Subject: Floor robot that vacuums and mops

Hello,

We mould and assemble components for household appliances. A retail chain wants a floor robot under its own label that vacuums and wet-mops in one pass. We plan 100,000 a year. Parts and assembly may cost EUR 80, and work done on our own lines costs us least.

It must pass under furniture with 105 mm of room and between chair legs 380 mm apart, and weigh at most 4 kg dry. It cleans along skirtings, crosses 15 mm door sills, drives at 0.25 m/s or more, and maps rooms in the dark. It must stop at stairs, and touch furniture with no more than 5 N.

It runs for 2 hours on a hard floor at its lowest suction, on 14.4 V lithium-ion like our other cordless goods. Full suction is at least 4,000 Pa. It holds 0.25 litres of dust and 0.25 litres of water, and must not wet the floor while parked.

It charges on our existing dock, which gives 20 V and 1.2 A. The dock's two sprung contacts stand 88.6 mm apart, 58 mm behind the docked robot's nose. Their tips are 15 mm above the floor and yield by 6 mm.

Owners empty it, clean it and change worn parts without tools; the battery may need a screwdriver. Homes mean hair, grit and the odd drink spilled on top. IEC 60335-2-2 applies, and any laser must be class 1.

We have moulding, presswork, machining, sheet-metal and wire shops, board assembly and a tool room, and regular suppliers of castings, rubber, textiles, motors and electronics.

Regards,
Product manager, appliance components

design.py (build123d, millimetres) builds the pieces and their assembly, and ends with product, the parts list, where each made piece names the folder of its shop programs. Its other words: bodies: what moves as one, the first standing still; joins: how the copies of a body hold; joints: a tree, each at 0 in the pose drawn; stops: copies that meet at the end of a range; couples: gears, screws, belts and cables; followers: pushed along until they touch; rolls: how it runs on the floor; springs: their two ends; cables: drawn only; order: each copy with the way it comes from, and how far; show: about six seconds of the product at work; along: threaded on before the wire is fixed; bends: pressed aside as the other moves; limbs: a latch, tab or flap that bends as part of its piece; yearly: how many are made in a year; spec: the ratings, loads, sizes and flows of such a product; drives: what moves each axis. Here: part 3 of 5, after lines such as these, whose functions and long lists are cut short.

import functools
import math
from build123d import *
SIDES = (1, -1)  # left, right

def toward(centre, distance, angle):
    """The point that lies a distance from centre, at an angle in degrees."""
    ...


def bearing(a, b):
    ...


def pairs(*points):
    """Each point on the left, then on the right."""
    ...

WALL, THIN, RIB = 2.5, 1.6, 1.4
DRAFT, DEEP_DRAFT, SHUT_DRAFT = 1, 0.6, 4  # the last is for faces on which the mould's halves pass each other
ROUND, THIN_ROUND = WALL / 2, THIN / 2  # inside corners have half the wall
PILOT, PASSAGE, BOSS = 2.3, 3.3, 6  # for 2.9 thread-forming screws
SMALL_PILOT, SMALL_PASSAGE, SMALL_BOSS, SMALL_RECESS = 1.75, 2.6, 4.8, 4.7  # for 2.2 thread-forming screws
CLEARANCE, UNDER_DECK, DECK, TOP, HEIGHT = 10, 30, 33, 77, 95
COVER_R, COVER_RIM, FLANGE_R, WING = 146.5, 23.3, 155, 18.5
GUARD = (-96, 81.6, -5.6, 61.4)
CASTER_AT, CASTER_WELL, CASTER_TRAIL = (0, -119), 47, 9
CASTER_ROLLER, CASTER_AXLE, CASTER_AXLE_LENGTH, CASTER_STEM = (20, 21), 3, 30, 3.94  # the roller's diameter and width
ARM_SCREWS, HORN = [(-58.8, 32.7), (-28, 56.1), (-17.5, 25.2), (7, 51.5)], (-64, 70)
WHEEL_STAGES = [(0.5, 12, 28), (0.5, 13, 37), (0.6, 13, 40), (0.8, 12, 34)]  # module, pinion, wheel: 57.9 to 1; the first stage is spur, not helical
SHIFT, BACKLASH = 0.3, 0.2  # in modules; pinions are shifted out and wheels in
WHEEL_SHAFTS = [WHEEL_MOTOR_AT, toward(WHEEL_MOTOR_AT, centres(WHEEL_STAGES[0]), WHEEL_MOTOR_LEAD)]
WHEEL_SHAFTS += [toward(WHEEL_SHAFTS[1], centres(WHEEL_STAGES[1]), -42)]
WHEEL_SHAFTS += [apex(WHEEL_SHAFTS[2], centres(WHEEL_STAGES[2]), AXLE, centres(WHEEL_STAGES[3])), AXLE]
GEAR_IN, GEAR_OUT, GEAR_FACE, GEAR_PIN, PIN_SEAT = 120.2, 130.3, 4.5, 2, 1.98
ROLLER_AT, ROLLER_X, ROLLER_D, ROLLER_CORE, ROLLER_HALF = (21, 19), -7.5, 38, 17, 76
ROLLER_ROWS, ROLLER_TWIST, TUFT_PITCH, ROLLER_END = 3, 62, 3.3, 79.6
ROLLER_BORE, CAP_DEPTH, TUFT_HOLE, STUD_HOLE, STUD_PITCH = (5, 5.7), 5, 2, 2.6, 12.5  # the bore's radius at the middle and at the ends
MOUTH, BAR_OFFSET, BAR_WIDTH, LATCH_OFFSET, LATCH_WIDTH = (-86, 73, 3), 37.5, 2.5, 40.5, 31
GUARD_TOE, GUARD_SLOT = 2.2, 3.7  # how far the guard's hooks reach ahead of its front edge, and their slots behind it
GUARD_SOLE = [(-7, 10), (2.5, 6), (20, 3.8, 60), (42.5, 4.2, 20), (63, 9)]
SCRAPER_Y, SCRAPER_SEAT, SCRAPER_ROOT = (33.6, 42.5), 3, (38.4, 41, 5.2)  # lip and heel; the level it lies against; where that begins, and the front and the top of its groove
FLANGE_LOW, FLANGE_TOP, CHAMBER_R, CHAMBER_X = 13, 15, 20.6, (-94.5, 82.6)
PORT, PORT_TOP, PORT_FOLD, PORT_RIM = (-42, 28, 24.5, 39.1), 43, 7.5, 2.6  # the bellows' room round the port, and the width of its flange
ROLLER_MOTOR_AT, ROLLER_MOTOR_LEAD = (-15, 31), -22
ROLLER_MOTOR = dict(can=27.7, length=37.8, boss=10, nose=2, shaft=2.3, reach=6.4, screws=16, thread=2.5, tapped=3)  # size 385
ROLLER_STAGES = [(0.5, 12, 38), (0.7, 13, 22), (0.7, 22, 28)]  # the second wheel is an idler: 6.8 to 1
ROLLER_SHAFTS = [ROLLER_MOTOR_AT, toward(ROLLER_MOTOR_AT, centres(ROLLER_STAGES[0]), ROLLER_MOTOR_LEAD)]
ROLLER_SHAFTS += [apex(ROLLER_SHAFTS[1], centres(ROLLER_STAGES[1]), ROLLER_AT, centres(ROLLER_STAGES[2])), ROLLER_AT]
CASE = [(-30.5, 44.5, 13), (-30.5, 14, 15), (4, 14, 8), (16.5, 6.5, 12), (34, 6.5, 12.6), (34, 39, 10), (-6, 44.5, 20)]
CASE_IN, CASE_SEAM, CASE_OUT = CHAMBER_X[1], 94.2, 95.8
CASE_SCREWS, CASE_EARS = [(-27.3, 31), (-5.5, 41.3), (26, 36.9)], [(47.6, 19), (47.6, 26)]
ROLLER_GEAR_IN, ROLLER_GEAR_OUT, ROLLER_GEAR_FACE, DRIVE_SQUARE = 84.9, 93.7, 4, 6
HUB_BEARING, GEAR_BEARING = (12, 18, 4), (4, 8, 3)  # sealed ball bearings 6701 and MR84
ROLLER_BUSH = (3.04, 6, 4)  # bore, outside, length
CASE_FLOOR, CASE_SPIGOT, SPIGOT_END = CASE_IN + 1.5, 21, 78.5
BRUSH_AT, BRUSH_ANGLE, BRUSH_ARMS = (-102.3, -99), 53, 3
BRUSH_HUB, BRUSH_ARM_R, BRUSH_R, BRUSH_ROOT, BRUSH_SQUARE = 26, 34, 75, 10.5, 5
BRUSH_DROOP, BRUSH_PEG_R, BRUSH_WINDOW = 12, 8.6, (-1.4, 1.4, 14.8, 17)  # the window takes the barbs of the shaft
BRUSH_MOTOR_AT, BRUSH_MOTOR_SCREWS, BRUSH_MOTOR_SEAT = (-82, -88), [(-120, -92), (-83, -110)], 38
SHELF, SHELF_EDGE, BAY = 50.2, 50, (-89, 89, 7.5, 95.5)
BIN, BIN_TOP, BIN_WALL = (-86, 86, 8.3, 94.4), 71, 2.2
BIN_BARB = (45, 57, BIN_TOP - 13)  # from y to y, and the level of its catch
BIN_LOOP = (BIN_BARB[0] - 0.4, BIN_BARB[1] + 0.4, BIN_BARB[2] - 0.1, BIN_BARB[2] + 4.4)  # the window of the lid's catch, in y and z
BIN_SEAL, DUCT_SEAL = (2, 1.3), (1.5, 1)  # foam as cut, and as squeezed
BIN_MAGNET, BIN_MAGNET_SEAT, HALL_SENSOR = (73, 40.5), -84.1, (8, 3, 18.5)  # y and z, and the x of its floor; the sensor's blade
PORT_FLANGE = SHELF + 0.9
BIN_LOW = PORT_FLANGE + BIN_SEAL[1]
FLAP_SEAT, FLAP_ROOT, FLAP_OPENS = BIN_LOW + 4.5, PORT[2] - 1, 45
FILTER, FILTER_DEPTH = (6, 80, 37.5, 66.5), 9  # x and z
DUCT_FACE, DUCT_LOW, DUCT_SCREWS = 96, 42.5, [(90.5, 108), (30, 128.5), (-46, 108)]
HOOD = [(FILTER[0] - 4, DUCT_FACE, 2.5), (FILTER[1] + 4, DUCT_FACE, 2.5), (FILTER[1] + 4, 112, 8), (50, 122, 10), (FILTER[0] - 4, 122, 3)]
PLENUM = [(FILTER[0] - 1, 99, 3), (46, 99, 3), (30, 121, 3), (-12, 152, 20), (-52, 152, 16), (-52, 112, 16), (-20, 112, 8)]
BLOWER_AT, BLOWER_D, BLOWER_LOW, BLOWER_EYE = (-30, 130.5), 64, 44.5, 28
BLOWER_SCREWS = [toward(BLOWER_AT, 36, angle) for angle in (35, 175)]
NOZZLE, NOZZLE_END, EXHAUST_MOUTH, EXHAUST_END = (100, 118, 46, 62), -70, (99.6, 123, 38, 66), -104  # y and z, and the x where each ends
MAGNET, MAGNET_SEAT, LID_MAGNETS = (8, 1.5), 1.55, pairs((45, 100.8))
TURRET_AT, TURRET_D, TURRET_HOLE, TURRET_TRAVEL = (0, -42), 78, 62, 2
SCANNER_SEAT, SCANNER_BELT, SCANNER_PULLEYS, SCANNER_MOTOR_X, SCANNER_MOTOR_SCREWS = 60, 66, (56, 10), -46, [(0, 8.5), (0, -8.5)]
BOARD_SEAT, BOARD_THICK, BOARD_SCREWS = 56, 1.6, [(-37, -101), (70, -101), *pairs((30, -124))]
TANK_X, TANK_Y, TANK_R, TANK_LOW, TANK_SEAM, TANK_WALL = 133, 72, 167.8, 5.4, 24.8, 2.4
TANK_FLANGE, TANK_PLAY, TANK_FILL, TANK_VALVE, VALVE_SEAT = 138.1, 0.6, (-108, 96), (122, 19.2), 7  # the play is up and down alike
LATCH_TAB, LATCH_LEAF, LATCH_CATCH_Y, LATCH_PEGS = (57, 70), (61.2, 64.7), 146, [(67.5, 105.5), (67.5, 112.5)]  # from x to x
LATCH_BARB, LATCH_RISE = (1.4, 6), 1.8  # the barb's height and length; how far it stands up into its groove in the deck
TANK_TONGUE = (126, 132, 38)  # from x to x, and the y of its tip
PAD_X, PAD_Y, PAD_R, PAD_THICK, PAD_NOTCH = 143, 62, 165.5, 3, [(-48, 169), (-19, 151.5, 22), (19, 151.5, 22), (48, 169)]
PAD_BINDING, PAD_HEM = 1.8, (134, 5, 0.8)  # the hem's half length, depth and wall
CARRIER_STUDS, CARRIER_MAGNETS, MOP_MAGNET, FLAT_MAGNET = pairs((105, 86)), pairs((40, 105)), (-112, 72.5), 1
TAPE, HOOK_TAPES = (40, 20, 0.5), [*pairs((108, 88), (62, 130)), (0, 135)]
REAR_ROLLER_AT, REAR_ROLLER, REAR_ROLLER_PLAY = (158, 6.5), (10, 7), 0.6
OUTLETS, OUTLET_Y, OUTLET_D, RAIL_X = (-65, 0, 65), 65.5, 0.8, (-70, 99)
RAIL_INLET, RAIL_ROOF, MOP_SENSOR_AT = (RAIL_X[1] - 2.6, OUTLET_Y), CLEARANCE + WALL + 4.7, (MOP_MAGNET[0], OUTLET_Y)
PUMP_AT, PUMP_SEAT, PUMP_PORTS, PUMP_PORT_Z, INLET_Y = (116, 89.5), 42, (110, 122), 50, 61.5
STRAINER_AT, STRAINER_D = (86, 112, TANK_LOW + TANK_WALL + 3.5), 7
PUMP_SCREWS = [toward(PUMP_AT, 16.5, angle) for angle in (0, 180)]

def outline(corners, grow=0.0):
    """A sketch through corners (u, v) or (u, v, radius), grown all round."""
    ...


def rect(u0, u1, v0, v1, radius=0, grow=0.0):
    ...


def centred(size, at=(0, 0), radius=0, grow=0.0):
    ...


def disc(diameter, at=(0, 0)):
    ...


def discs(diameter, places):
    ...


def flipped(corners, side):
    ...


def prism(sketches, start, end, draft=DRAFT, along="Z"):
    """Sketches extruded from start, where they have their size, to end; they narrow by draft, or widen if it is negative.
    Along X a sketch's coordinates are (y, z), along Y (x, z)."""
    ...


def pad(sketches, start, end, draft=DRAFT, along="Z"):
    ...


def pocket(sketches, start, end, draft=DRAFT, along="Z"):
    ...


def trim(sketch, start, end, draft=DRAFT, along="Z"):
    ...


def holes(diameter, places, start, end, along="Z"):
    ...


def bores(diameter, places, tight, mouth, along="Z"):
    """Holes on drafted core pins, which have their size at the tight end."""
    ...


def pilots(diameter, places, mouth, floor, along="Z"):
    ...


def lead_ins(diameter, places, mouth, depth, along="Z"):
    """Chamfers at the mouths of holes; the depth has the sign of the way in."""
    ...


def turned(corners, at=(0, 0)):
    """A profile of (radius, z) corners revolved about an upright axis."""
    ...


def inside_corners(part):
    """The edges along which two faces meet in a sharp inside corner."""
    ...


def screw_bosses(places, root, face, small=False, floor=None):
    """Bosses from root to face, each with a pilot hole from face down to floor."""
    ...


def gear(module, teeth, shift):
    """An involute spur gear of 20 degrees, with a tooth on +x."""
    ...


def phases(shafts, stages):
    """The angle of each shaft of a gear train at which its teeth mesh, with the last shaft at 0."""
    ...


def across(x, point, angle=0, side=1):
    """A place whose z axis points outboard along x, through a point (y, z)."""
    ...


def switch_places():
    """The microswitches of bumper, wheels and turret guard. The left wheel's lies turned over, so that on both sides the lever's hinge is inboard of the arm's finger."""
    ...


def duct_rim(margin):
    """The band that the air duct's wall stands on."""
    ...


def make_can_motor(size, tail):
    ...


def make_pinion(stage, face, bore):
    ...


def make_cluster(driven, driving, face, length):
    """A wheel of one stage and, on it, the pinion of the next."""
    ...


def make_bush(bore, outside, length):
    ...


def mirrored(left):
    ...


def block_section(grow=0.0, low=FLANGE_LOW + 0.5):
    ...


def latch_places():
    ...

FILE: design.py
def guard_sole(lift):
    return outline([*[(c[0], c[1] + lift, *c[2:]) for c in GUARD_SOLE], (63, 30), (-7, 30)])


def latch_face(x, top):
    """A latch of the guard from behind; it narrows above the guard's rim."""
    lean = (top - FLANGE_LOW) * math.tan(math.radians(SHUT_DRAFT))
    return outline([(x - 11, 0), (x + 11, 0), (x + 11, FLANGE_LOW), (x + 11 - lean, top), (x - 11 + lean, top), (x - 11, FLANGE_LOW)])


def make_roller_guard():
    x0, x1, y0, _ = GUARD
    wall, top = 1.8, FLANGE_LOW
    (front, groove, groove_top), heel = SCRAPER_ROOT, SCRAPER_Y[1]
    notches = lambda grow: [rect(x - LATCH_WIDTH / 2, x + LATCH_WIDTH / 2, 52.6, 70, 1, grow) for x in latch_places()]
    with BuildPart() as hollow:
        pad(guard_sole(wall), x0, x1, 0, "X")
        trim(rect(*GUARD, 5.4, -THIN), top, 0)
        pocket([*notches(1.3), rect(x0, x1, -1.2, 0.2), rect(x0, x1, heel - 0.6, heel + 1.2)], top + 1, 0, -DEEP_DRAFT)
    with BuildPart() as guard:
        pad(guard_sole(0), x0, x1, 0, "X")
        trim(rect(*GUARD, 5.4), top, 0)
        add(hollow.part, mode=Mode.SUBTRACT)
        for start, end, radius in ((y0, heel, THIN_ROUND), (heel, GUARD[3], 0.6)):
            fillet([edge for edge in inside_corners(guard.part).filter_by_position(Axis.Y, start, end) if edge.bounding_box().max.Z < top - 1], radius)
        pad(outline([(front, SCRAPER_SEAT), (heel + 1.2, SCRAPER_SEAT), (47, 5.4), (heel, 5.4), (heel, 9), (front, 9)]), MOUTH[0], MOUTH[1], 0, "X")  # the ridge that carries the scraper
        with BuildPart(mode=Mode.SUBTRACT):  # the mouth, less its two bars
            pad(outline([(MOUTH[2] + 0.1, 0), (front, 0), (front, SCRAPER_SEAT + 0.5), (heel - 0.65, 8.6), (heel - 0.65, 11), (MOUTH[2] - 0.1, 11)]), MOUTH[0], MOUTH[1], 0, "X")
            pocket([centred((BAR_WIDTH, 80), (ROLLER_X + side * BAR_OFFSET, 20)) for side in SIDES], 0, 12, 0)
        pocket(rect(MOUTH[0], MOUTH[1], groove, heel), SCRAPER_SEAT, groove_top, 0)
        pocket(notches(0), top + 1, 0, -DEEP_DRAFT)
        pocket(outline([(47, 5.2), (47.2, 5.8), (63, 9.5), (63, 5.2)]), MOUTH[0], MOUTH[1], 0, "X")  # the field between the two skids
        # two U-shaped latches at the back, two hooks at the front, and the rest of the bearing block
        latch = outline([(51.4, 11), (51.6, 21.4, 3.5), (58.8, 21.4, 3.5), (58.85, 17.6), (60, FLANGE_TOP + 0.6), (60, FLANGE_TOP + 0.1), (59, FLANGE_TOP + 0.1), (59.1, 10), (60.6, 10), (60.6, 8.4), (57.9, 8.4), (57.6, 20.2, 2.3), (52.8, 20.2, 2.3), (52.6, 11)])
        hook = outline([(y0 + 0.1, top - 0.5), (y0 + 0.1, FLANGE_TOP + 0.1), (y0 - GUARD_TOE, FLANGE_TOP + 0.1), (y0 - GUARD_TOE, FLANGE_TOP + 0.7), (y0 - GUARD_TOE + 1, FLANGE_TOP + 1.7), (y0 + 1.2, FLANGE_TOP + 1.7, 1), (y0 + 1.4, top - 0.5)])
        for x in latch_places():
            with BuildPart():
                pad(latch, x - 11, x + 11, 0, "X")
                trim(latch_face(x, 22), 50, 62, 0, "Y")
            pad(hook, x - 6, x + 6, 0, "X")
            pad([rect(x + side * 13, x + side * (LATCH_WIDTH / 2 + 0.6), 56.5, GUARD[3] - 0.2) for side in SIDES], top, 8.8, DEEP_DRAFT)  # cheeks that shield the latch
        holes(CASE_SPIGOT + 0.5, [ROLLER_AT], SPIGOT_END - 0.4, x1, "X")  # clears the gear case's spigot
        pad(rect(x0 + 1, x0 + 7, ROLLER_AT[0] - 1, ROLLER_AT[0] + 1), top + 0.4, 5, -DEEP_DRAFT)
    return guard.part


def scraper_section():
    """Corners (y, z) of the rubber lip that wipes the floor behind the mouth, and of its root."""
    (lip, heel), (front, groove, top), seat = SCRAPER_Y, SCRAPER_ROOT, SCRAPER_SEAT
    return [(lip, 0), (lip + 1.2, 0), (front + 1, seat - 1.2), (heel - 0.05, seat - 0.9), (heel - 0.05, top - 0.1), (groove + 0.05, top - 0.1), (groove + 0.05, seat), (front, seat), (lip, 0.5)]


def make_scraper():
    with BuildPart() as scraper:
        with BuildSketch(Plane.YZ.offset(MOUTH[0] + 0.2)):
            add(outline(scraper_section()))
        extrude(amount=MOUTH[1] - MOUTH[0] - 0.4)
    return scraper.part


def make_port_seal():
    """A bellows of one fold, 0.8 thick. Its flange is bonded on the shelf, and its cuff in the housing's port, where a finger reaches it through the roller's chamber."""
    wall, rim = PORT_FOLD - 0.2, PORT_FOLD + PORT_RIM
    outside = [(-0.05, PORT_TOP - 2.6), (-0.05, PORT_TOP + 0.1), (7, 44.3), (3.9, 47.1), (wall, 48.8), (wall, SHELF), (rim, SHELF)]  # how far outside the port, and z
    inside = [(rim, PORT_FLANGE), (wall - 0.8, PORT_FLANGE), (wall - 0.8, 49.3), (2.5, 47.3), (5.2, 44.8), (-0.85, PORT_TOP + 0.8), (-0.85, PORT_TOP - 1.8), (-0.45, PORT_TOP - 2.6)]
    with BuildPart() as seal:
        with BuildSketch(Plane.YZ.offset(ROLLER_X)):
            add(outline([(PORT[3] + u, z) for u, z in outside + inside]))
        sweep(path=rect(*PORT, 4).outer_wire())
    return seal.part


def make_port_gasket():
    with BuildPart() as gasket:
        with BuildSketch():
            add(rect(*PORT, 4, PORT_FOLD + PORT_RIM) - rect(*PORT, 4, PORT_FOLD - 1))
        extrude(amount=BIN_SEAL[0])
    return gasket.part


def case_ear(grow=0.0):
    return outline([(25, 15.2), (51.2, 15.2, 3.5), (51.2, 29.4, 3.5), (25, 35)], grow)


def make_roller_gear_case():
    floor, pins, (bore, outside, width) = CASE_FLOOR, ROLLER_SHAFTS[1:3], HUB_BEARING
    with BuildPart() as case:
        pad(outline(CASE), CASE_SEAM, CASE_IN, DEEP_DRAFT, "X")
        pad(case_ear(), CASE_IN, floor, 0, "X")  # ear for the housing's screws
        pad(disc(CASE_SPIGOT, ROLLER_AT), CASE_IN + 0.5, SPIGOT_END, DEEP_DRAFT, "X")
        pocket(outline(CASE, -1.5), CASE_SEAM, floor, DEEP_DRAFT, "X")
        pad(discs(3.6, pins), floor - 0.5, ROLLER_GEAR_IN - 0.15, 0, "X")
        pad(discs(SMALL_BOSS - 0.4, CASE_SCREWS), CASE_SEAM, floor - 0.5, -DEEP_DRAFT, "X")
        pilots(SMALL_PILOT, CASE_SCREWS, CASE_SEAM, floor + 2, "X")
        holes(outside - 0.08, [ROLLER_AT], floor - width, floor, "X")  # seat of a 6701 bearing, behind a lip that keeps hair from its seal
        holes(outside - 1.6, [ROLLER_AT], floor - width - 0.4, floor, "X")
        holes(bore + 0.6, [ROLLER_AT], SPIGOT_END, floor, "X")
        pocket(disc(outside - 0.08, ROLLER_AT), floor - 1.2, floor, -12, "X")
        holes(PIN_SEAT, pins, CASE_IN + 0.55, ROLLER_GEAR_IN, "X")
        lead_ins(PIN_SEAT, pins, ROLLER_GEAR_IN - 0.15, -0.3, "X")
        holes(ROLLER_MOTOR["boss"] + 0.1, [ROLLER_MOTOR_AT], CASE_IN, floor, "X")  # face of a 385 motor
        holes(2.8, motor_screws(ROLLER_MOTOR, ROLLER_MOTOR_AT, ROLLER_MOTOR_LEAD), CASE_IN, floor, "X")
        holes(SMALL_PASSAGE, CASE_EARS, CASE_IN, floor, "X")
    return case.part


def make_roller_gear_lid():
    pins, stub, tip = ROLLER_SHAFTS[1:3], GEAR_BEARING[0] / 2 - 0.02, ROLLER_GEAR_OUT - GEAR_BEARING[2] - 0.5
    lip = (outline(CASE, -1.6) - outline(CASE, -2.7)) & (rect(-40, 0, 0, 27) + rect(-24, -9, 35, 50) + rect(14, 22.5, 35, 50))
    with BuildPart() as lid:
        pad(outline(CASE), CASE_SEAM, CASE_OUT, 0, "X")
        pad(lip, CASE_SEAM, CASE_SEAM - 2.4, 3, "X")  # it enters the case before the pins meet their holes
        pad([*discs(4.4, pins), disc(2 * stub + 1.1, ROLLER_AT)], CASE_SEAM + 0.5, ROLLER_GEAR_OUT + 0.15, 0, "X")
        add(across(0, ROLLER_AT) * turned([(0, CASE_SEAM), (stub, CASE_SEAM), (stub, tip + 0.5), (stub - 0.5, tip), (0, tip)]))  # carries an MR84 bearing
        holes(GEAR_PIN + 0.1, pins, ROLLER_GEAR_OUT, CASE_OUT - 0.5, "X")
        lead_ins(GEAR_PIN + 0.1, pins, ROLLER_GEAR_OUT + 0.15, 0.4, "X")
        for place in CASE_SCREWS:
            with Locations(across(CASE_OUT, place)):
                CounterSinkHole(SMALL_PASSAGE / 2, 2.25, 3, 90)
    return lid.part


def make_roller_motor():
    tail = -ROLLER_MOTOR["length"]
    with BuildPart() as motor:
        add(make_can_motor(ROLLER_MOTOR, 1.5))
        pad(disc(ROLLER_MOTOR["boss"]), tail, tail - 2.5, 0)  # rear bearing
        pad(disc(25) - disc(12), tail - 1.5, tail - 2.7, 0)  # suppressor board, with a JST PH socket that faces up
        pad(rect(6.5, 13, -3, 3), tail - 2.7, tail - 7.2, 0)
    return motor.part


def make_roller_rotor():
    with BuildPart() as rotor:
        pad(disc(ROLLER_MOTOR["shaft"]), -ROLLER_MOTOR["length"], ROLLER_MOTOR["reach"], 0)
    return rotor.part


def make_roller_pinion():
    return make_pinion(ROLLER_STAGES[0], ROLLER_GEAR_FACE + 0.2, ROLLER_MOTOR["shaft"] - 0.04)


def make_roller_cluster():
    return make_cluster(*ROLLER_STAGES[0:2], ROLLER_GEAR_FACE, ROLLER_GEAR_OUT - ROLLER_GEAR_IN)


def make_roller_idler():
    module, _, teeth = ROLLER_STAGES[1]
    with BuildPart() as idler:
        pad(gear(module, teeth, -SHIFT), ROLLER_GEAR_OUT - ROLLER_GEAR_FACE, ROLLER_GEAR_OUT, 0)
        pad(disc(4), ROLLER_GEAR_OUT - 1, ROLLER_GEAR_IN, 0)
        pocket(disc(10.4) - disc(5), ROLLER_GEAR_OUT, ROLLER_GEAR_OUT - 2)
        holes(GEAR_PIN + 0.12, [(0, 0)], ROLLER_GEAR_IN, ROLLER_GEAR_OUT)
    return idler.part


def make_roller_drive_gear():
    (module, _, teeth), hub, seat = ROLLER_STAGES[2], HUB_BEARING[0], GEAR_BEARING[1]
    face, mouth, ledge = ROLLER_GEAR_OUT - ROLLER_GEAR_FACE, ROLLER_X + ROLLER_END + 0.6, CASE_FLOOR - HUB_BEARING[2]
    with BuildPart() as drive:
        pad(gear(module, teeth, SHIFT), face, ROLLER_GEAR_OUT, 0)
        pocket(disc(15.4) - disc(seat + 3.4), ROLLER_GEAR_OUT, face + 2)
        pad(disc(hub + 1.5), face, CASE_FLOOR)  # shoulder on the inner ring
        pad(disc(hub + 0.06), CASE_FLOOR, ledge + 1.2, 0)
        pad(disc(hub + 0.06), ledge + 1.2, ledge, 5)
        pad(disc(hub - 0.15), ledge, mouth)
        pocket(centred((DRIVE_SQUARE + 0.4, DRIVE_SQUARE + 0.4), radius=0.6), mouth, CASE_FLOOR + 1, DEEP_DRAFT)
        holes(seat - 0.08, [(0, 0)], ROLLER_GEAR_OUT - GEAR_BEARING[2], ROLLER_GEAR_OUT)
        lead_ins(seat - 0.08, [(0, 0)], ROLLER_GEAR_OUT, -0.3)
        bores(seat - 1.2, [(0, 0)], CASE_FLOOR + 3, ROLLER_GEAR_OUT)
    return drive.part


def make_bearing_ring(size, outer):
    bore, outside, width = size
    between = bore + 0.3 * (outside - bore)
    with BuildPart() as ring:
        with BuildSketch():
            Circle(outside / 2 if outer else between / 2)
            Circle(between / 2 + 0.05 if outer else bore / 2, mode=Mode.SUBTRACT)
        extrude(amount=width)
    return ring.part


# The roller, built along z from its middle; +x points to the floor

ROWS = [360 * k / ROLLER_ROWS + ROLLER_TWIST / 2 for k in range(ROLLER_ROWS)]  # the angle at which each row of blades stands halfway along either half of the roller
STUDS = [STUD_PITCH * (k + 0.5) for k in range(int(ROLLER_HALF / STUD_PITCH))]


def on_helix(z, row=0.0):
    """The angle of a V-shaped row at a place along the roller."""
    return row + ROLLER_TWIST * (abs(z) / ROLLER_HALF - 0.5)


def spoke(z, angle):
    """A place on the roller's axis whose z axis points outward."""
    return Plane((0, 0, z), x_dir=(0, 0, 1), z_dir=(*toward((0, 0), 1, angle), 0)).location


def tuft_places():
    """The z and the angle of each tuft; none stands where a bar of the guard crosses."""
    places = [TUFT_PITCH * (k + 0.5) for k in range(int(ROLLER_HALF / TUFT_PITCH))]
    return [(way * z, on_helix(z, row + 180 / ROLLER_ROWS)) for row in ROWS for z in places if abs(z - BAR_OFFSET) > 3.2 for way in SIDES]


def roller_holes():
    """The diameter, z and angle of each hole that is drilled into the core."""
    return [*[(TUFT_HOLE, *place) for place in tuft_places()], *[(STUD_HOLE, way * z, on_helix(z, row)) for row in ROWS for z in STUDS for way in SIDES]]


def make_roller_core(drilled=True):
    radius, (waist, bore) = ROLLER_CORE / 2, ROLLER_BORE
    half = [(bore, ROLLER_HALF - CAP_DEPTH), (bore, ROLLER_HALF), (radius, ROLLER_HALF)]
    with BuildPart() as core:
        with BuildSketch(Plane.XZ):  # cored from both ends
            add(outline([(waist, 0), *half, *[(r, -z) for r, z in half[::-1]]]))
        revolve(axis=Axis.Z)
        pocket(rect(-0.95, 0.95, bore - 1, bore + 1), ROLLER_HALF, ROLLER_HALF - CAP_DEPTH, DEEP_DRAFT)  # keyway for the drive cap
        if drilled:
            add([spoke(z, angle) * prism(disc(d), waist - 1, radius + 1, 0)[0] for d, z, angle in roller_holes()], mode=Mode.SUBTRACT)
    return core.part


def twisted(section, hand, start, end):
    """A section carried along one half of the roller, on the helix of its rows; halfway it points along x."""
    turn = lambda distance: ROLLER_TWIST * distance / ROLLER_HALF
    face = Location((0, 0, hand * start), turn(start) - ROLLER_TWIST / 2) * section
    return Solid.extrude_linear_with_rotation(face, (0, 0, hand * start), (0, 0, hand * (end - start)), hand * turn(end - start))


def blade_section(reach):
    return (rect(0, reach, -0.6, 0.6) + rect(0, ROLLER_CORE / 2 + 0.9, -2, 2)) - disc(ROLLER_CORE + 0.04)


def make_blade(hand):
    """One arm of a V; it is notched where a bar of the guard crosses."""
    (waist, bore), shank = ROLLER_BORE, STUD_HOLE / 2
    with BuildPart() as blade:
        add(twisted(blade_section(ROLLER_D / 2).face(), hand, 1.5, ROLLER_HALF - 1))
        pocket(disc(60) - disc(23), hand * (BAR_OFFSET - 2.6), hand * (BAR_OFFSET + 2.6), 0)
        for z in STUDS:  # barbed studs that snap through the core's wall
            barb = waist + (bore - waist) * z / (ROLLER_HALF - CAP_DEPTH) - 0.4
            add(spoke(hand * z, on_helix(z)) * turned([(0, barb - 1.6), (shank - 0.5, barb - 1.6), (shank + 0.5, barb), (shank, barb), (shank, ROLLER_CORE / 2 + 0.4), (0, ROLLER_CORE / 2 + 0.4)]))
    return blade.part


def make_left_blade():
    return make_blade(1)


def make_right_blade():
    return make_blade(-1)


def make_roller_tuft():  # drawn as short as the floor bends it; free, the bristles reach 1 further
    root, radius = TUFT_HOLE / 2 + 0.03, ROLLER_CORE / 2
    with BuildPart() as tuft:
        with BuildSketch(Plane.XZ):
            add(outline([(0, ROLLER_BORE[1] + 0.2), (root, ROLLER_BORE[1] + 0.2), (root, radius + 0.2), (root + 0.5, ROLLER_D / 2 - 0.1), (0, ROLLER_D / 2 - 0.1)]))
        revolve(axis=Axis.Z)
    return tuft.part


def make_roller_cap(driven):
    bore, face, rim = ROLLER_BORE[1], ROLLER_HALF, ROLLER_CORE / 2 - 0.5
    floor, end = ROLLER_END - 2.2, ROLLER_HALF - CAP_DEPTH + 0.2
    with BuildPart() as cap:
        with BuildSketch(Plane.XZ):
            add(outline([*([(0, floor)] if driven else [(0, face - 4), (2.9, face - 4), (3, floor)]), (bore - 1.5, floor), (bore - 1.4, end), (bore - 0.4, end), (bore - 0.08, end + 0.7), (bore - 0.03, face),
                         (rim, face), (rim - 0.05, ROLLER_END, 0.8), (0, ROLLER_END)]))
        revolve(axis=Axis.Z)
        if driven:
            pad(centred((DRIVE_SQUARE, DRIVE_SQUARE), radius=0.6), ROLLER_END - 0.1, ROLLER_END + 4.6, 2)
            pocket(disc(2.6), floor, ROLLER_END + 3)
            pad(rect(-0.85, 0.85, bore - 0.6, bore + 0.85), face + 0.2, end + 0.8, DEEP_DRAFT)  # key
        else:
            holes(2.96, [(0, 0)], face - 4, ROLLER_END)
    return cap.part


def make_drive_cap():
    return make_roller_cap(True)


def make_idle_cap():
    return make_roller_cap(False)


def make_bearing_block():
    wall, face = CHAMBER_X[0] + WALL + 0.3, ROLLER_X - ROLLER_END - 0.3
    with BuildPart() as block:
        pad(block_section(), wall, CHAMBER_X[0] + 0.2, 0, "X")
        pad(block_section(0, FLANGE_LOW + 0.5), wall + 1.3, face, DEEP_DRAFT, "X")
        pad(block_section(1.6, FLANGE_LOW + 2.1), wall, wall + 1.3, 0, "X")
        holes(ROLLER_BUSH[1] - 0.08, [ROLLER_AT], face, face - ROLLER_BUSH[2] - 0.2, "X")  # grips a 3 x 6 sintered bush
        holes(3.6, [ROLLER_AT], face, CHAMBER_X[0] + 1.4, "X")
    return block.part


def make_roller_bush():
    return make_bush(*ROLLER_BUSH)


# Side brush, built about its shaft

def make_brush_hub(staked=True):
    radius, arms = BRUSH_HUB / 2, [360 * k / BRUSH_ARMS for k in range(BRUSH_ARMS)]
    stub, pegs, over_arms = Rot(0, 0, 180 / BRUSH_ARMS), [toward((0, 0), BRUSH_PEG_R, angle) for angle in arms], BRUSH_ROOT + 3
    with BuildPart() as hub:
        with BuildSketch(Plane.XZ) as section:
            with BuildLine():
                Polyline((0, 6.6), (0, 4.6), (4.6, 4.6), (4.8, 5), (5.3, 5), (5.5, 4.8))  # a ring round its crown
                ThreePointArc((5.5, 4.8), (10.6, 6.7), (radius, BRUSH_ROOT))
                Polyline((radius, BRUSH_ROOT), (radius - 0.3, 18), (radius - 1.6, 18), (radius - 1.7, BRUSH_ROOT), (9.4, 8), (4.6, 6.8), (4.4, 18.6), (0, 18.6), (0, 6.6))
            make_face()
            fillet(section.vertices().filter_by_position(Axis.Y, 6.7, BRUSH_ROOT).filter_by_position(Axis.X, 4, radius - 1), 1)  # inside
        revolve(axis=Axis.Z)
        nose = prism(stub * outline([(7, -4), (17.5, -1.9, 1), (17.5, 1.9, 1), (7, 4)]), BRUSH_ROOT, 7.2, 8)[0]  # holds the short tuft
        add(nose - turned([(0, 6.4), (4.6, 6.4), (9.8, 7.6), (radius - 1.2, BRUSH_ROOT), (0, BRUSH_ROOT)]))
        pad(discs(3.6, pegs), BRUSH_ROOT, 7.1, -DRAFT)
        pocket([Rot(0, 0, a) * rect(10, 15, -2.65, 2.65) for a in arms], BRUSH_ROOT, 20, -DRAFT)
        pad(discs(2.4, pegs), BRUSH_ROOT - 0.5, over_arms + (0.9 if staked else 2.25), 0)  # pegs of the arms, whose ends are staked hot
        if staked:
            pad(discs(3.8, pegs), over_arms, over_arms + 0.9, 0)
        with BuildPart(mode=Mode.SUBTRACT):
            pad(centred((BRUSH_SQUARE + 0.1, BRUSH_SQUARE + 0.1), radius=0.5), 18.6, 6.6, DEEP_DRAFT)
            add(turned([(0, 6.6), (3.6, 6.6, 3.4), (3.6, 18.6), (0, 18.6)]), mode=Mode.INTERSECT)  # its floor is dished
        pocket(rect(*BRUSH_WINDOW), -radius - 1, 5, 0, "X")
        pocket(stub * disc(1.72, (15, 0)), 7, BRUSH_ROOT, 0)
    return hub.part


ARM_TIP = (BRUSH_ARM_R, 7.1)
ARM_LINE = [(5.6, BRUSH_ROOT + 1.5), (14.5, BRUSH_ROOT + 1.5), toward(ARM_TIP, -9, -BRUSH_DROOP), ARM_TIP]  # the middle of a brush arm: radius, height


def tuft_root(end):
    """The tuft's room in its arm, which aims it at the floor."""
    return Location((ARM_TIP[0], 0, ARM_TIP[1]), (0, BRUSH_DROOP, 0)) * prism(centred((3.2, 1.8)), -6, end, 0, "X")[0]


def make_brush_arm():
    thick = (1.5, 1.5, 1.8, 1.8)
    with BuildPart() as arm:
        with BuildSketch(Plane.XZ):
            add(outline([(r, z - t, 6 * (0 < k < 3)) for k, ((r, z), t) in enumerate(zip(ARM_LINE, thick))] + [(r, z + t, 6 * (0 < k < 3)) for k, ((r, z), t) in enumerate(zip(ARM_LINE, thick))][::-1]))
        extrude(amount=2.5, both=True)
        holes(2.4, [(BRUSH_PEG_R, 0)], BRUSH_ROOT, BRUSH_ROOT + 3)
        add(tuft_root(1), mode=Mode.SUBTRACT)
    return arm.part


def make_brush_tuft():  # drawn as the floor bends it
    root = tuft_root(0.5)
    with BuildPart() as tuft:
        sections = [Plane.YZ.offset(x) * centred((wide, high), (0, level)) for x, wide, high, level in ((48, 4.6, 2, 4.3), (62, 7.4, 2, 2), (BRUSH_R - 1, 13, 1.6, 0.85))]
        loft([root.faces().sort_by(Axis.X)[-1], *sections])
        add(root)
        pocket([outline([(54, 0.07 * y), (BRUSH_R, y - 0.4), (BRUSH_R, y + 0.4)]) for y in (-4.6, -1.6, 1.6, 4.6)], -1, 10, 0)  # its strands part toward the tip
    return tuft.part


def make_short_tuft():
    with BuildPart() as tuft:
        pad(disc(1.8, (15, 0)), BRUSH_ROOT, 6.4, 0)
        pad(outline([(14.2, 7), (16, 7), (23, 2.4), (21.6, 0.6), (14.2, 5.8)]), -0.9, 0.9, 0, "Y")
    return tuft.part


def make_brush_motor():  # a flat gear motor
    with BuildPart() as motor:
        lead = bearing(BRUSH_AT, BRUSH_MOTOR_AT)
        flank = [toward(at, r, lead + side * 99) for at, r, side in ((BRUSH_AT, 12, 1), (BRUSH_MOTOR_AT, 16, 1), (BRUSH_MOTOR_AT, 16, -1), (BRUSH_AT, 12, -1))]
        pad(outline(flank) + disc(24.2, BRUSH_AT) + disc(32.2, BRUSH_MOTOR_AT), DECK, DECK + 11, 0)
        for at in BRUSH_MOTOR_SCREWS:
            pad(outline([toward(at, 4.2, bearing(BRUSH_AT, at) + turn) + (2.8,) for turn in (-45, 45)] + [toward(BRUSH_AT, 3, bearing(BRUSH_AT, at) + turn) for turn in (90, -90)]), BRUSH_MOTOR_SEAT, BRUSH_MOTOR_SEAT + THIN, 0)
        pad(disc(31, BRUSH_MOTOR_AT), DECK + 11, DECK + 28, 0)
        pad([centred((0.5, 2.4), toward(BRUSH_MOTOR_AT, 10, turn)) for turn in (0, 180)], DECK + 28, DECK + 31, 0)
        holes(SMALL_PASSAGE, BRUSH_MOTOR_SCREWS, BRUSH_MOTOR_SEAT, BRUSH_MOTOR_SEAT + THIN)
        holes(6.06, [BRUSH_AT], DECK, DECK + 9)
    return motor.part


def make_brush_shaft():  # its split end snaps into the hub
    flat, (_, half, low, high) = BRUSH_SQUARE / 2, BRUSH_WINDOW
    with BuildPart() as shaft:
        pad(disc(6), DECK + 8.9, 18.6, 0)
        pad(centred((BRUSH_SQUARE, BRUSH_SQUARE), radius=0.5), 18.6, 12, DEEP_DRAFT)
        pad([outline(flipped([(flat - 0.2, low + 0.1), (flat + 0.55, high - 0.5), (flat - 0.2, high + 0.1)], side)) for side in SIDES], 0.2 - half, half - 0.2, 0, "Y")
        pocket(centred((1.8, 8)), 12, 28, 0)
    return shaft.part


# Bin and air path

def bin_body(inset):
    floor, shelf, radius = DECK + inset, BIN_LOW + inset, 1.5 * BIN_WALL - inset
    with BuildPart() as body:
        pad(outline([(0, shelf), (SHELF_EDGE + 1.6 + inset, shelf, 3), (SHELF_EDGE + 7 + inset, floor, radius + 0.7), (100, floor), (100, 80), (0, 80)]), -100, 100, 0, "X")
        trim(rect(*BIN, 5, -inset), BIN_TOP + inset, DECK - 1, DEEP_DRAFT)
        fillet(body.edges().filter_by(Axis.X).group_by(Axis.Z)[0].sort_by(Axis.Y)[-1], radius)  # it runs on all round the underside, and leads the bin past the filter's gasket
    return body.part


def filter_seat(end):
    """The window of the filter, and the rebate for its flange."""
    return prism(rect(*FILTER, 2, 0.08), BIN[3] - 3, end, 0, "Y")[0] + prism(rect(*FILTER, 2, 1.3), BIN[3] - 1.3, end, 0, "Y")


def bin_magnet_seat(end):
    return prism(disc(MAGNET[0] + 0.1, BIN_MAGNET), BIN_MAGNET_SEAT, end, 0, "X")


def flap_plan():
    return rect(PORT[0], PORT[1], PORT[2] - 1.6, PORT[3], 4, 2.6)


def make_bin():
    y0, y1, catch = BIN_BARB
    with BuildPart() as dust_bin:
        add(bin_body(0))
        add(bin_body(BIN_WALL), mode=Mode.SUBTRACT)
        pad(flap_plan(), BIN_LOW + 1, FLAP_SEAT)  # collar that keeps dust from falling back
        fillet(inside_corners(dust_bin.part), THIN_ROUND)
        pocket(rect(*PORT, 4, 1), BIN_LOW - 1, FLAP_SEAT + 0.5, -DRAFT)
        pad(rect(BIN[0] + 1, BIN_MAGNET_SEAT + 1.3, BIN_MAGNET[0] - 5.5, BIN_MAGNET[0] + 5.5), DECK + 1.7, BIN_MAGNET[1] + 5.5, DEEP_DRAFT)
        add([filter_seat(BIN[3] + 1), *bin_magnet_seat(BIN[0] - 1)], mode=Mode.SUBTRACT)  # the magnet tells the robot that the bin is in
        for side in SIDES:  # barbs for the lid's loops
            pad(outline(flipped([(BIN[1] - 0.6, catch), (BIN[1] + 1, catch), (BIN[1] + 1, catch + 0.5), (BIN[1] - 0.6, catch + 4)], side)), y0, y1, 0, "Y")
    return dust_bin.part


def make_bin_lid():
    low, loop = BIN_TOP + BIN_SEAL[1], (BIN_BARB[0] - 4, BIN_BARB[1] + 4)
    with BuildPart() as lid:
        pad(rect(*BIN, 5) + [rect(side * 80, side * (BIN[1] + 1.7), *loop) for side in SIDES], low, low + BIN_WALL, 0)
        pad([rect(side * (BIN[1] + 0.15), side * (BIN[1] + 1.7), *loop) for side in SIDES], low, BIN_BARB[2] - 2.5, DEEP_DRAFT)
        pad(rect(*BIN, 7, -3.9) - rect(*BIN, 7, -5.1), low, BIN_TOP - 1.8, 0)  # lip inside the seal
        fillet(inside_corners(lid.part).filter_by_position(Axis.X, BIN[0] + 1, BIN[1] - 1), 0.6)
        pad([rect(side * 54, side * (54 + RIB), PORT[2] - PORT_FOLD, PORT[3] + PORT_FOLD) for side in SIDES], low + 1, TOP - 0.15, 0)  # by these the top's lid holds the bin on its port
        wells = lambda grow: [centred((14, 22), at, 4, grow) for at in pairs((13, 70))]  # for finger and thumb
        pad(wells(THIN), low, low - 9, 3)
        fillet(inside_corners(lid.part).filter_by_position(Axis.X, -30, 30), THIN_ROUND)
        with BuildPart(mode=Mode.SUBTRACT) as hollows:
            pad(wells(0), low + BIN_WALL, low - 9 + THIN, 3)
            fillet(hollows.edges().group_by(Axis.Z)[0], THIN_ROUND)
        for side in SIDES:
            pocket(rect(*BIN_LOOP), side * (BIN[1] - 0.5), side * 100, 0, "X")
    return lid.part


def make_bin_seal():
    with BuildPart() as seal:
        with BuildSketch():
            add(rect(*BIN, 5, -0.1) - rect(*BIN, 5, -3.3))
        extrude(amount=BIN_SEAL[0])
    return seal.part


def make_bin_flap():  # glued to the collar ahead of its root only; the air lifts the rest
    with BuildPart() as flap:
        with BuildSketch():
            add(flap_plan())
        extrude(amount=0.5)
    return flap.part


def make_filter():
    x0, x1, z0, z1 = FILTER
    back = BIN[3] - 0.3
    with BuildPart() as element:
        pad(rect(*FILTER, 2), back, back - FILTER_DEPTH, 0, "Y")
        pad(rect(*FILTER, 2, 1), back, back - 1, 0, "Y")
        pad([outline([(back - 2.5, z), (back - 2.9, z + way * 0.45), (back - 4.6, z)]) for z, way in ((z0, -1), (z1, 1))], x0 + 25, x1 - 25, 0, "X")  # beads that snap behind the bin's wall
        pocket(rect(*FILTER, 2, -1.5), back, back - FILTER_DEPTH, 0, "Y")
        pleats = [(x0 + 1 + (x1 - x0 - 2) * k / 30, back - 1 - (FILTER_DEPTH - 2.5) * (k % 2)) for k in range(31)]
        pad(outline(pleats + [(x, y - 1) for x, y in pleats[::-1]]), z0 + 1, z1 - 1, 0)
    return element.part


def make_filter_mesh():
    front = BIN[3] - 0.3 - FILTER_DEPTH
    with BuildPart() as mesh:
        pad(rect(*FILTER, 2), front, front - 0.8, 0, "Y")
        pocket([centred((7.6, 7.6), (FILTER[0] + 5.5 + 9 * i, FILTER[2] + 5.5 + 9 * j)) for i in range(8) for j in range(3)], front, front - 0.8, 0, "Y")
    return mesh.part


def make_filter_gasket():
    with BuildPart() as gasket:
        with BuildSketch():
            add(rect(*FILTER, 2, 2.5) - rect(*FILTER, 2, -1))
        extrude(amount=3)
    return gasket.part


def grille_slots():
    x0, _, z0, z1 = FILTER
    return prism([rect(x0 + 1 + 9.2 * k, x0 + 8.6 + 9.2 * k, z0 + 1, z1 - 1, 1) for k in range(8)], DUCT_FACE + 3.4, 60, -DEEP_DRAFT, "Y")

def make_air_duct():
    with BuildPart() as duct:
        pad(outline(HOOD), DECK, BIN_TOP - 0.6, DEEP_DRAFT)
        pad(outline(PLENUM), DECK, DUCT_LOW)
        fillet(inside_corners(duct.part).filter_by_position(Axis.Z, DUCT_LOW, DUCT_LOW + 1), THIN_ROUND)
        pad([disc(10, at) for at in DUCT_SCREWS] + [rect(FILTER[1] + 2, DUCT_SCREWS[0][0], 104, 112), rect(26, 34, 120, DUCT_SCREWS[1][1]), rect(-50, -42, DUCT_SCREWS[2][1], 118)], DECK, DECK + 1.2, 0)
        for plan, roof, draft in ((HOOD, BIN_TOP - 0.6, DEEP_DRAFT), (PLENUM, DUCT_LOW, DRAFT)):
            with BuildPart(mode=Mode.SUBTRACT) as room:
                pad(outline([(x, y, max(radius, 3)) for x, y, radius in plan], -THIN), DECK, roof - THIN, draft)
                fillet(room.faces().sort_by(Axis.Z)[-1].edges(), THIN_ROUND)
        screw_bosses(DUCT_SCREWS, DECK + 0.5, DECK + 8.5, floor=DECK)
        holes(BLOWER_EYE, [BLOWER_AT], DUCT_LOW - THIN, DUCT_LOW)
        add(grille_slots(), mode=Mode.SUBTRACT)
    return duct.part


def make_duct_gasket():
    with BuildPart() as gasket:
        with BuildSketch():
            add(duct_rim(0.9))
        extrude(amount=DUCT_SEAL[0])
    return gasket.part


def make_blower_gasket():
    with BuildPart() as gasket:
        with BuildSketch():
            Circle(BLOWER_EYE / 2 + 5)
            Circle(BLOWER_EYE / 2, mode=Mode.SUBTRACT)
        extrude(amount=3)
    return gasket.part


def make_blower():
    radius, low = BLOWER_D / 2, BLOWER_LOW
    with BuildPart() as blower:
        add(turned([(0, low), (radius, low, 4), (radius, low + 19, 7), (20, low + 19), (19, low + 22), (0, low + 22)], BLOWER_AT))
        pad(rect(*NOZZLE, 4), BLOWER_AT[0], NOZZLE_END, 0, "X")
        pad(rect(*NOZZLE, 4, 0.4), NOZZLE_END + 2, NOZZLE_END, 11, "X")  # barb that the exhaust duct is stretched over
        pad([disc(8, at) + disc(8, toward(BLOWER_AT, radius - 1, bearing(BLOWER_AT, at))) for at in BLOWER_SCREWS], low, low + WALL, 0)
        pad(outline([toward(BLOWER_AT, 24, turn) + (4,) for turn in (90, 210, 330)]), low + 22, low + 23.5, 0)  # steel motor plate
        pad(centred((12, 6), toward(BLOWER_AT, 13, -90)), low + 22, low + 26.5, 0)  # socket of its driver
        add(turned([(0, low - 1), (BLOWER_EYE / 2 - 1, low - 1), (BLOWER_EYE / 2 - 1, low + 1.5), (radius - 1.5, low + 1.5, 2.5), (radius - 1.5, low + 17.5, 5.5), (0, low + 17.5)], BLOWER_AT), mode=Mode.SUBTRACT)
        pocket(rect(*NOZZLE, 4, -1.5), BLOWER_AT[0] - 8, NOZZLE_END, 0, "X")
        holes(3.06, [BLOWER_AT], low + 17, low + 23)
        holes(PASSAGE, BLOWER_SCREWS, low, low + WALL)
    return blower.part


def make_impeller():
    low = BLOWER_LOW
    with BuildPart() as impeller:
        pad(disc(48), low + 11, low + 12.2, 0)
        pad([Rot(0, 0, 40 * k) * outline([(10, 0), (18, 7, 14), (18.6, 14.6), (19.4, 14.4), (18.8, 6.6, 15), (10.4, -0.8)]) for k in range(9)], low + 11, low + 3, 0)
        pad(disc(22), low + 12.2, low + 17.4, 0)  # the outer rotor
        pad(disc(3), low + 17, low + 22.9, 0)
    return impeller.part


def make_exhaust_duct():
    start, flare = NOZZLE_END + 6, EXHAUST_END + 11
    with BuildPart() as duct:
        for grow, mode in ((1.4, Mode.ADD), (0, Mode.SUBTRACT)):
            for x, section, more in ((start, NOZZLE, -0.15), (NOZZLE_END - 1, NOZZLE, -0.05), (flare, EXHAUST_MOUTH, -0.15), (EXHAUST_END, EXHAUST_MOUTH, 0)):
                with BuildSketch(Plane.YZ.offset(x)):
                    add(rect(*section, 4, grow + more))
            loft(ruled=True, mode=mode)
    return duct.part


def make_exhaust_foam():
    with BuildPart() as foam:
        with BuildSketch():
            add(rect(*EXHAUST_MOUTH, 4, 0.6))
        extrude(amount=10)
    return foam.part


# Tank, pad and water

def tank_plan(start, end, inset, draft, wide=TANK_X):
    with BuildPart() as plan:
        pad(disc(2 * (TANK_R - inset)), start, end, draft)
        trim(rect(-wide, wide, TANK_Y, 200, 4, -inset), start, end, draft)
    return plan.part


def tank_heel(grow):
    """The rise in the tank's floor that clears the rear roller."""
    with BuildPart() as heel:
        pad(outline([(-50, 176), (-22, 148, 14), (22, 148, 14), (50, 176)], grow), REAR_ROLLER_AT[1] + REAR_ROLLER[0] / 2 + 1 + grow, 0, -8)
        fillet(heel.faces().sort_by(Axis.Z)[-1].edges().sort_by(Axis.Y)[:-1], TANK_WALL / 2 + grow)
    return heel.part


def make_tank():
    floor = TANK_LOW + TANK_WALL
    sockets = lambda grow: [disc(6 + 2 * grow, CARRIER_STUDS[0]), centred((7.6, 6), CARRIER_STUDS[1], 2.9, grow)]  # a hole and a slot for the carrier's studs
    with BuildPart() as room:
        add(tank_plan(TANK_SEAM, floor, TANK_WALL, DRAFT))
        add(tank_heel(TANK_WALL), mode=Mode.SUBTRACT)
        pocket(sockets(1.8), TANK_LOW + 6, TANK_LOW, -DRAFT)
    with BuildPart() as tank:
        add(tank_plan(TANK_SEAM, TANK_LOW, 0, DRAFT))
        add(tank_heel(0), mode=Mode.SUBTRACT)
        add(room.part, mode=Mode.SUBTRACT)
        pad([rect(x - 0.8, x + 0.8, 84, 128) for x in (-62, 0, 62)], TANK_SEAM - 0.2, floor - 0.5, -0.5)  # baffles that carry the lid
        fillet(inside_corners(tank.part), TANK_WALL / 2)
        pad(discs(MAGNET[0] + 3.6, CARRIER_MAGNETS), TANK_LOW + MAGNET_SEAT + 1.8, floor - 0.5, -DRAFT)
        x, y, z = STRAINER_AT
        pad([centred((4, 1.8), (x + 4, y + side * (STRAINER_D / 2 + 1.1))) for side in SIDES] + [centred((1.8, 4), (x - 1.2, y)), *[centred((1.8, 1.8), (x + 9.2, y + side * 3.2)) for side in SIDES]], floor - 0.5, z + 2, DEEP_DRAFT)  # the strainer's nest
        pocket(sockets(0), TANK_LOW + 4.2, TANK_LOW, -DEEP_DRAFT)
        fillet(inside_corners(tank.part).filter_by_position(Axis.Z, TANK_LOW + 4.1, TANK_LOW + 4.3).filter_by_position(Axis.Y, TANK_Y, 100), THIN_ROUND)
        holes(MAGNET[0] + 0.1, CARRIER_MAGNETS, TANK_LOW, TANK_LOW + MAGNET_SEAT)
        holes(VALVE_SEAT, [TANK_VALVE], TANK_Y - 1, TANK_Y + TANK_WALL + 1, "Y")
    return tank.part


def make_tank_lid():
    top, (inner, outer, tip) = TANK_SEAM + TANK_WALL, TANK_TONGUE
    runner = outline([(tip + 0.5, top), (tip + 4, UNDER_DECK - TANK_PLAY), (97, UNDER_DECK - TANK_PLAY), (97.5, top)])
    with BuildPart() as lid:
        add(tank_plan(TANK_SEAM, top, 0, 0, TANK_FLANGE))
        add(tank_plan(TANK_SEAM, TANK_SEAM - 1.2, TANK_WALL + 0.15, 0) - tank_plan(TANK_SEAM, TANK_SEAM - 1.2, TANK_WALL + 1.35, 0))  # tongue that locates the weld
        rim = (disc(2 * TANK_R - 0.4) - disc(2 * TANK_R - 3.4)) & rect(-TANK_X, TANK_X, TANK_Y, 200)
        pad(rim - [rect(side * (LATCH_LEAF[0] - 0.6), side * (LATCH_LEAF[1] + 3.6), 0, 200) for side in SIDES], top, UNDER_DECK - TANK_PLAY, 2)  # the ends of its gaps stop the latches
        for side in SIDES:  # two tongues carry runners far forward under the deck, which keep the tank level when the robot is lifted
            pad(outline(flipped([(inner, TANK_Y + 4), (inner, tip, 2), (outer, tip, 2), (outer, TANK_Y + 4)], side)), TANK_SEAM, top, 0)
            pad(runner, side * (inner + outer - THIN) / 2, side * (inner + outer + THIN) / 2, 0, "X")
        pad([rect(side * (TANK_X + 1), side * (TANK_X + 3.6), TANK_Y + 1.5, 95) for side in SIDES], TANK_SEAM, COVER_RIM + TANK_PLAY, 15)  # runners over the bottom cover; their play lets the tank weigh on the pad
        pad(discs(3, pairs(*LATCH_PEGS)), top, UNDER_DECK - TANK_PLAY - 0.1, 0)
        pad(centred((5, 1.8), (STRAINER_AT[0] + 4, STRAINER_AT[1])), STRAINER_AT[2] + STRAINER_D / 2 + 0.3, TANK_SEAM + 0.5, -DEEP_DRAFT)  # keeps the strainer in its nest
        holes(14, [TANK_FILL], TANK_SEAM, top)
    return lid.part


@functools.cache
def make_left_tank_latch():
    """A leaf on the tank's lid; a thumb pushes its tab outward to free the barb from its catch under the deck."""
    (inner, outer), y, (high, long) = LATCH_LEAF, LATCH_CATCH_Y, LATCH_BARB
    barb = [(inner, y - long), (inner - high, y - 0.8), (inner - high, y)]
    low, top = TANK_SEAM + TANK_WALL, UNDER_DECK - TANK_PLAY
    with BuildPart() as latch:
        pad(rect(inner, 71, 102, 116, 1), top, low, 0)
        pad(outline([(inner, 110), *barb, (inner, y), (inner, 170), (outer, 170), (outer, 116, 2), (outer + 3, 116), (outer + 3, 110)]) & disc(2 * TANK_R + 2.2), top, low + 0.2, 0)
        pad(outline([*barb, (inner + THIN, y), (inner + THIN, y - long)]), top, top + LATCH_RISE, 0)  # so tall that it still holds when the full tank sags in its play
        pad((disc(2 * TANK_R + 3.4) - disc(2 * TANK_R + 0.6)) & rect(*LATCH_TAB, 0, 200), top, 20, DEEP_DRAFT)
        holes(3.1, LATCH_PEGS, low, top)
    return latch.part


def make_right_tank_latch():
    return mirrored(make_left_tank_latch())


def make_tank_plug():  # a bead under the lid keeps it in
    top = TANK_SEAM + TANK_WALL
    with BuildPart() as plug:
        with BuildSketch(Plane.XZ):
            add(outline([(0, top + 1.6), (9.5, top + 1.6, 0.6), (9.5, top), (7.3, top), (7.3, TANK_SEAM - 0.1), (7.7, TANK_SEAM - 0.5), (6.5, TANK_SEAM - 2.4), (5.4, TANK_SEAM - 2.4), (5.3, top), (0, top)]))
        revolve(axis=Axis.Z)
        pad(rect(8, 16, -4, 4, 2), top, top + 1.6, 0)  # pull tab
        holes(1.3, [(0, 0)], top, top + 1.6)  # air vent
    return plug.part


def make_tank_valve():  # shuts when the spigot is drawn out
    with BuildPart() as valve:
        with BuildSketch(Plane.XZ):
            add(outline([(2.2, -0.6), (4.6, -0.6), (4.6, 0), (3.75, 0), (3.75, 2.5), (4.2, 2.5), (4.2, 3), (2.8, 8), (1.7, 8), (1.7, 9.5), (2, 9.5), (1.6, 11), (0.9, 11), (0.9, 6), (1.55, 6), (1.55, 0.5)]))
        revolve(axis=Axis.Z)
    return valve.part


def make_strainer():
    with BuildPart() as strainer:
        with BuildSketch(Plane.XZ):
            add(outline([(0, 0), (STRAINER_D / 2, 0, 1), (STRAINER_D / 2, 8, 1), (1.6, 8), (1.6, 10), (1.9, 10), (1.5, 12), (0.9, 12), (0.9, 2), (0, 2)]))
        revolve(axis=Axis.Z)
    return strainer.part


def nipple(diameter, root, tip):
    """The profile of a barbed nipple for a 2.5 x 4 hose."""
    radius = diameter / 2
    return [(0, root), (radius, root), (radius, tip - 2.4), (radius + 0.3, tip - 2.4), (radius, tip), (0, tip)]


def make_inlet_elbow():
    x, z = PUMP_PORTS[1], TANK_VALVE[1]
    with BuildPart() as elbow:
        pad(disc(4.85, (x, INLET_Y)), z - 2.5, DECK + 0.5, 0)
        pad(disc(9, (x, INLET_Y)), UNDER_DECK - THIN, UNDER_DECK, 0)
        add(turned(nipple(3.6, DECK, DECK + 5), (x, INLET_Y)))
        pad(disc(3.5, (x, z)), INLET_Y, TANK_Y + 5, 0, "Y")  # the spigot, which opens the tank's valve
        chamfer(elbow.faces().sort_by(Axis.Y)[-1].edges(), 0.3)
        holes(1.8, [(x, INLET_Y)], z - 0.9, DECK + 5)
        holes(1.5, [(x, z)], INLET_Y, TANK_Y + 5, "Y")
    return elbow.part


def make_water_rail():  # welded over the three outlets; its spigot enters a valve in the deck as the bottom cover goes on
    floor, neck, tip = CLEARANCE + WALL, UNDER_DECK - 1.5, DECK + 2.6
    with BuildPart() as rail:
        for end in (floor, RAIL_ROOF + 1.3):  # widest at the roof, where its gate stands clear of the cover
            pad(rect(*RAIL_X, OUTLET_Y - 2.5, OUTLET_Y + 2.5, 2), RAIL_ROOF, end, DEEP_DRAFT)
        add(turned([(0, floor + 5), (2.3, floor + 5), (2.2, neck), (1.8, neck + 0.5), (1.73, tip - 0.7), (1.3, tip), (0, tip)], RAIL_INLET))
        pocket(rect(*RAIL_X, OUTLET_Y - 2.5, OUTLET_Y + 2.5, 2, -1.3), floor, RAIL_ROOF)
        pocket(disc(2.1, RAIL_INLET), floor + 4, neck - 1, DEEP_DRAFT)
        bores(1.3, [RAIL_INLET], neck - 1, tip)
    return rail.part


def make_pump():
    with BuildPart() as pump:
        pad(disc(26, PUMP_AT), PUMP_SEAT, PUMP_SEAT + 15, 0)
        pad(centred((39, 6), PUMP_AT, 2.9), PUMP_SEAT, PUMP_SEAT + THIN, 0)
        pad(disc(15.5, PUMP_AT), PUMP_SEAT + 15, PUMP_SEAT + 28, 0)
        pad(discs(3.2, [(x, PUMP_PORT_Z) for x in PUMP_PORTS]), PUMP_AT[1] - 8, PUMP_AT[1] - 16, 0, "Y")
        holes(1.6, [(x, PUMP_PORT_Z) for x in PUMP_PORTS], PUMP_AT[1] - 16, PUMP_AT[1] - 6, "Y")
        holes(SMALL_PASSAGE, PUMP_SCREWS, PUMP_SEAT, PUMP_SEAT + THIN)
    return pump.part


def pad_plan(grow, half, front):
    with BuildSketch() as plan:
        Circle(PAD_R + grow)
        add(rect(-half, half, front, 200, 5), mode=Mode.INTERSECT)
        add(outline([*PAD_NOTCH, (48, 200), (-48, 200)], -grow), mode=Mode.SUBTRACT)
        fillet([v for v in plan.vertices() if abs(math.hypot(v.X, v.Y) - PAD_R - grow) < 0.01], 14 + min(grow, 0))
    return plan.sketch


def cloth_plan():
    return pad_plan(-PAD_BINDING, PAD_X - PAD_BINDING, PAD_Y)


def make_mop_pad():
    with BuildPart() as cloth:
        extrude(cloth_plan(), amount=PAD_THICK)
    return cloth.part


def make_pad_binding():  # drawn as the bead that it makes round the cloth's edge
    with BuildPart() as binding:
        extrude((pad_plan(0, PAD_X, PAD_Y) & rect(-200, 200, PAD_Y + 1.5, 200)) - cloth_plan(), amount=PAD_THICK)
    return binding.part


def make_pad_hem():
    """A channel sewn along the cloth's front edge, which hooks over the carrier's; it is notched under the water outlets."""
    half, deep, wall = PAD_HEM
    front, top = PAD_Y + 0.2, TANK_LOW + TAPE[2] + 0.1 + wall
    with BuildPart() as hem:
        pad(outline([(front, PAD_THICK), (front + deep, PAD_THICK), (front + deep, top), (front, top, 1.2)]) - rect(front + wall, front + deep, PAD_THICK + wall, top - wall), -half, half, 0, "X")
        pocket([rect(x - 5.5, x + 5.5, front + wall + 0.6, front + deep + 1) for x in OUTLETS], PAD_THICK, top, 0)
    return hem.part


def make_pad_carrier():
    (y, z), roller, cheek = REAR_ROLLER_AT, REAR_ROLLER[0], REAR_ROLLER[1] / 2 + REAR_ROLLER_PLAY
    tab = outline([(-18.5, 150), (18.5, 150), (13, 163, 2), (-13, 163, 2)])
    with BuildPart() as carrier:
        extrude(Plane.XY.offset(PAD_THICK) * (pad_plan(1.8, PAD_X - 1, PAD_Y + 1) + tab), amount=TANK_LOW - PAD_THICK)
        # hem and tapes lie in recesses, so that the whole face bears on the cloth; magnets hold it to the tank, and one tells the robot that it is on
        pocket(rect(-PAD_HEM[0] - 0.5, PAD_HEM[0] + 0.5, PAD_Y, PAD_Y + PAD_HEM[1] + 0.6), PAD_THICK, PAD_THICK + PAD_HEM[2] + 0.1, 0)
        pocket([centred(TAPE, at, 2, 0.5) for at in HOOK_TAPES], PAD_THICK, PAD_THICK + 2 * TAPE[2], 0)
        holes(MAGNET[0] + 0.1, [*CARRIER_MAGNETS, MOP_MAGNET], TANK_LOW - FLAT_MAGNET - 0.05, TANK_LOW)
        pad([rect(side * cheek, side * (cheek + 2), y - 4, y + 4) for side in SIDES], TANK_LOW - 0.5, z + 3.5, DEEP_DRAFT)  # cheeks of the rear roller
        for at in CARRIER_STUDS:  # they take the floor's drag
            add(turned([(1.4, TANK_LOW), (1.45, TANK_LOW + 3.5), (2.3, TANK_LOW + 3.5), (2.8, TANK_LOW + 2.7), (2.85, TANK_LOW)], at))
        pocket([rect(-cheek, cheek, y - roller / 2 - 0.4, 170), *[rect(side * (cheek + 2), side * 8.6, y - 1.6, y + 1.6) for side in SIDES], *[centred((9, 3.4), (x, OUTLET_Y + 1), 1.6) for x in OUTLETS]], PAD_THICK, TANK_LOW, 0)
        holes(1.96, [REAR_ROLLER_AT], -7, 7, "X")
    return carrier.part


def make_rear_roller():
    radius, half = REAR_ROLLER[0] / 2, REAR_ROLLER[1] / 2
    with BuildPart() as roller:
        with BuildSketch(Plane.XZ):
            with BuildLine():
                ThreePointArc((radius - 1.6, -half), (radius, 0), (radius - 1.6, half))
                Polyline((radius - 1.6, half), (1.1, half), (1.1, -half), (radius - 1.6, -half))
            make_face()
        revolve(axis=Axis.Z)
    return roller.part


def make_fastening_tape():
    with BuildPart() as tape:
        with BuildSketch():
            RectangleRounded(*TAPE[:2], 2)
        extrude(amount=TAPE[2])
    return tape.part


# Standard parts

def make_pan_screw(diameter, length, head, high, pointed=True):
    tip = [(0.1 * diameter, -length), (diameter / 2, 0.8 * diameter - length)] if pointed else [(0.38 * diameter, -length), (diameter / 2, 0.12 * diameter - length)]
    with BuildPart() as screw:
        with BuildSketch(Plane.XZ):
            add(outline([(0, -length), *tip, (diameter / 2, 0), (head / 2, 0), (head / 2, high, high * 0.55), (0, high)]))
        revolve(axis=Axis.Z)
        pocket([centred((head * 0.55, head * 0.13)), centred((head * 0.13, head * 0.55))], high, high * 0.35, 0)
    return screw.part


def make_sunk_screw(diameter, length):
    with BuildPart() as screw:
        with BuildSketch(Plane.XZ):
            add(outline([(0, -length), (0.1, -length), (diameter / 2, 1.2 * diameter - length), (diameter / 2, -diameter / 2), (diameter, 0), (0, 0)]))
        revolve(axis=Axis.Z)
        pocket([centred((diameter, 0.5)), centred((0.5, diameter))], 0, -0.9, 0)
    return screw.part


def make_magnet(thick=MAGNET[1]):
    with BuildPart() as magnet:
        Cylinder(MAGNET[0] / 2, thick, align=(Align.CENTER, Align.CENTER, Align.MIN))
        chamfer(magnet.edges().filter_by(GeomType.CIRCLE), 0.15)
    return magnet.part


def make_pin(diameter, length):  # knurls, here and on the motors' shafts, are not drawn
    with BuildPart() as pin:
        Cylinder(diameter / 2, length, align=(Align.CENTER, Align.CENTER, Align.MIN))
        chamfer(pin.edges().filter_by(GeomType.CIRCLE), diameter / 10)
    return pin.part


def motor_screws(size, at, lead):
    return [toward(at, size["screws"] / 2, lead + side * 90) for side in SIDES]


WHEEL_PHASES, ROLLER_PHASES = phases(WHEEL_SHAFTS, WHEEL_STAGES), phases(ROLLER_SHAFTS, ROLLER_STAGES)
SPRING_START = HORN[0] + 1.8
SWITCHES = switch_places()
BIN_SENSOR = Plane((BAY[0] - WALL - 0.35 - HALL_SENSOR[1] / 2, BIN_MAGNET[0], BIN_MAGNET[1] - 4 + HALL_SENSOR[2]), x_dir=(0, 1, 0), z_dir=(0, 0, 1)).location  # upright, with its lead above the deck's ribs
SCANNER_MOTOR_AT = (TURRET_AT[0] + SCANNER_MOTOR_X, TURRET_AT[1])
BOARD_TOP, CASTER_AXLE_AT = BOARD_SEAT + BOARD_THICK, (CASTER_AT[1] + CASTER_TRAIL, CASTER_ROLLER[0] / 2)

if __name__ == "__main__":
    screw, long_m3 = make_pan_screw(2.9, 9.5, 5.5, 2.41), make_pan_screw(3, 8, 5.6, 2.4, False)
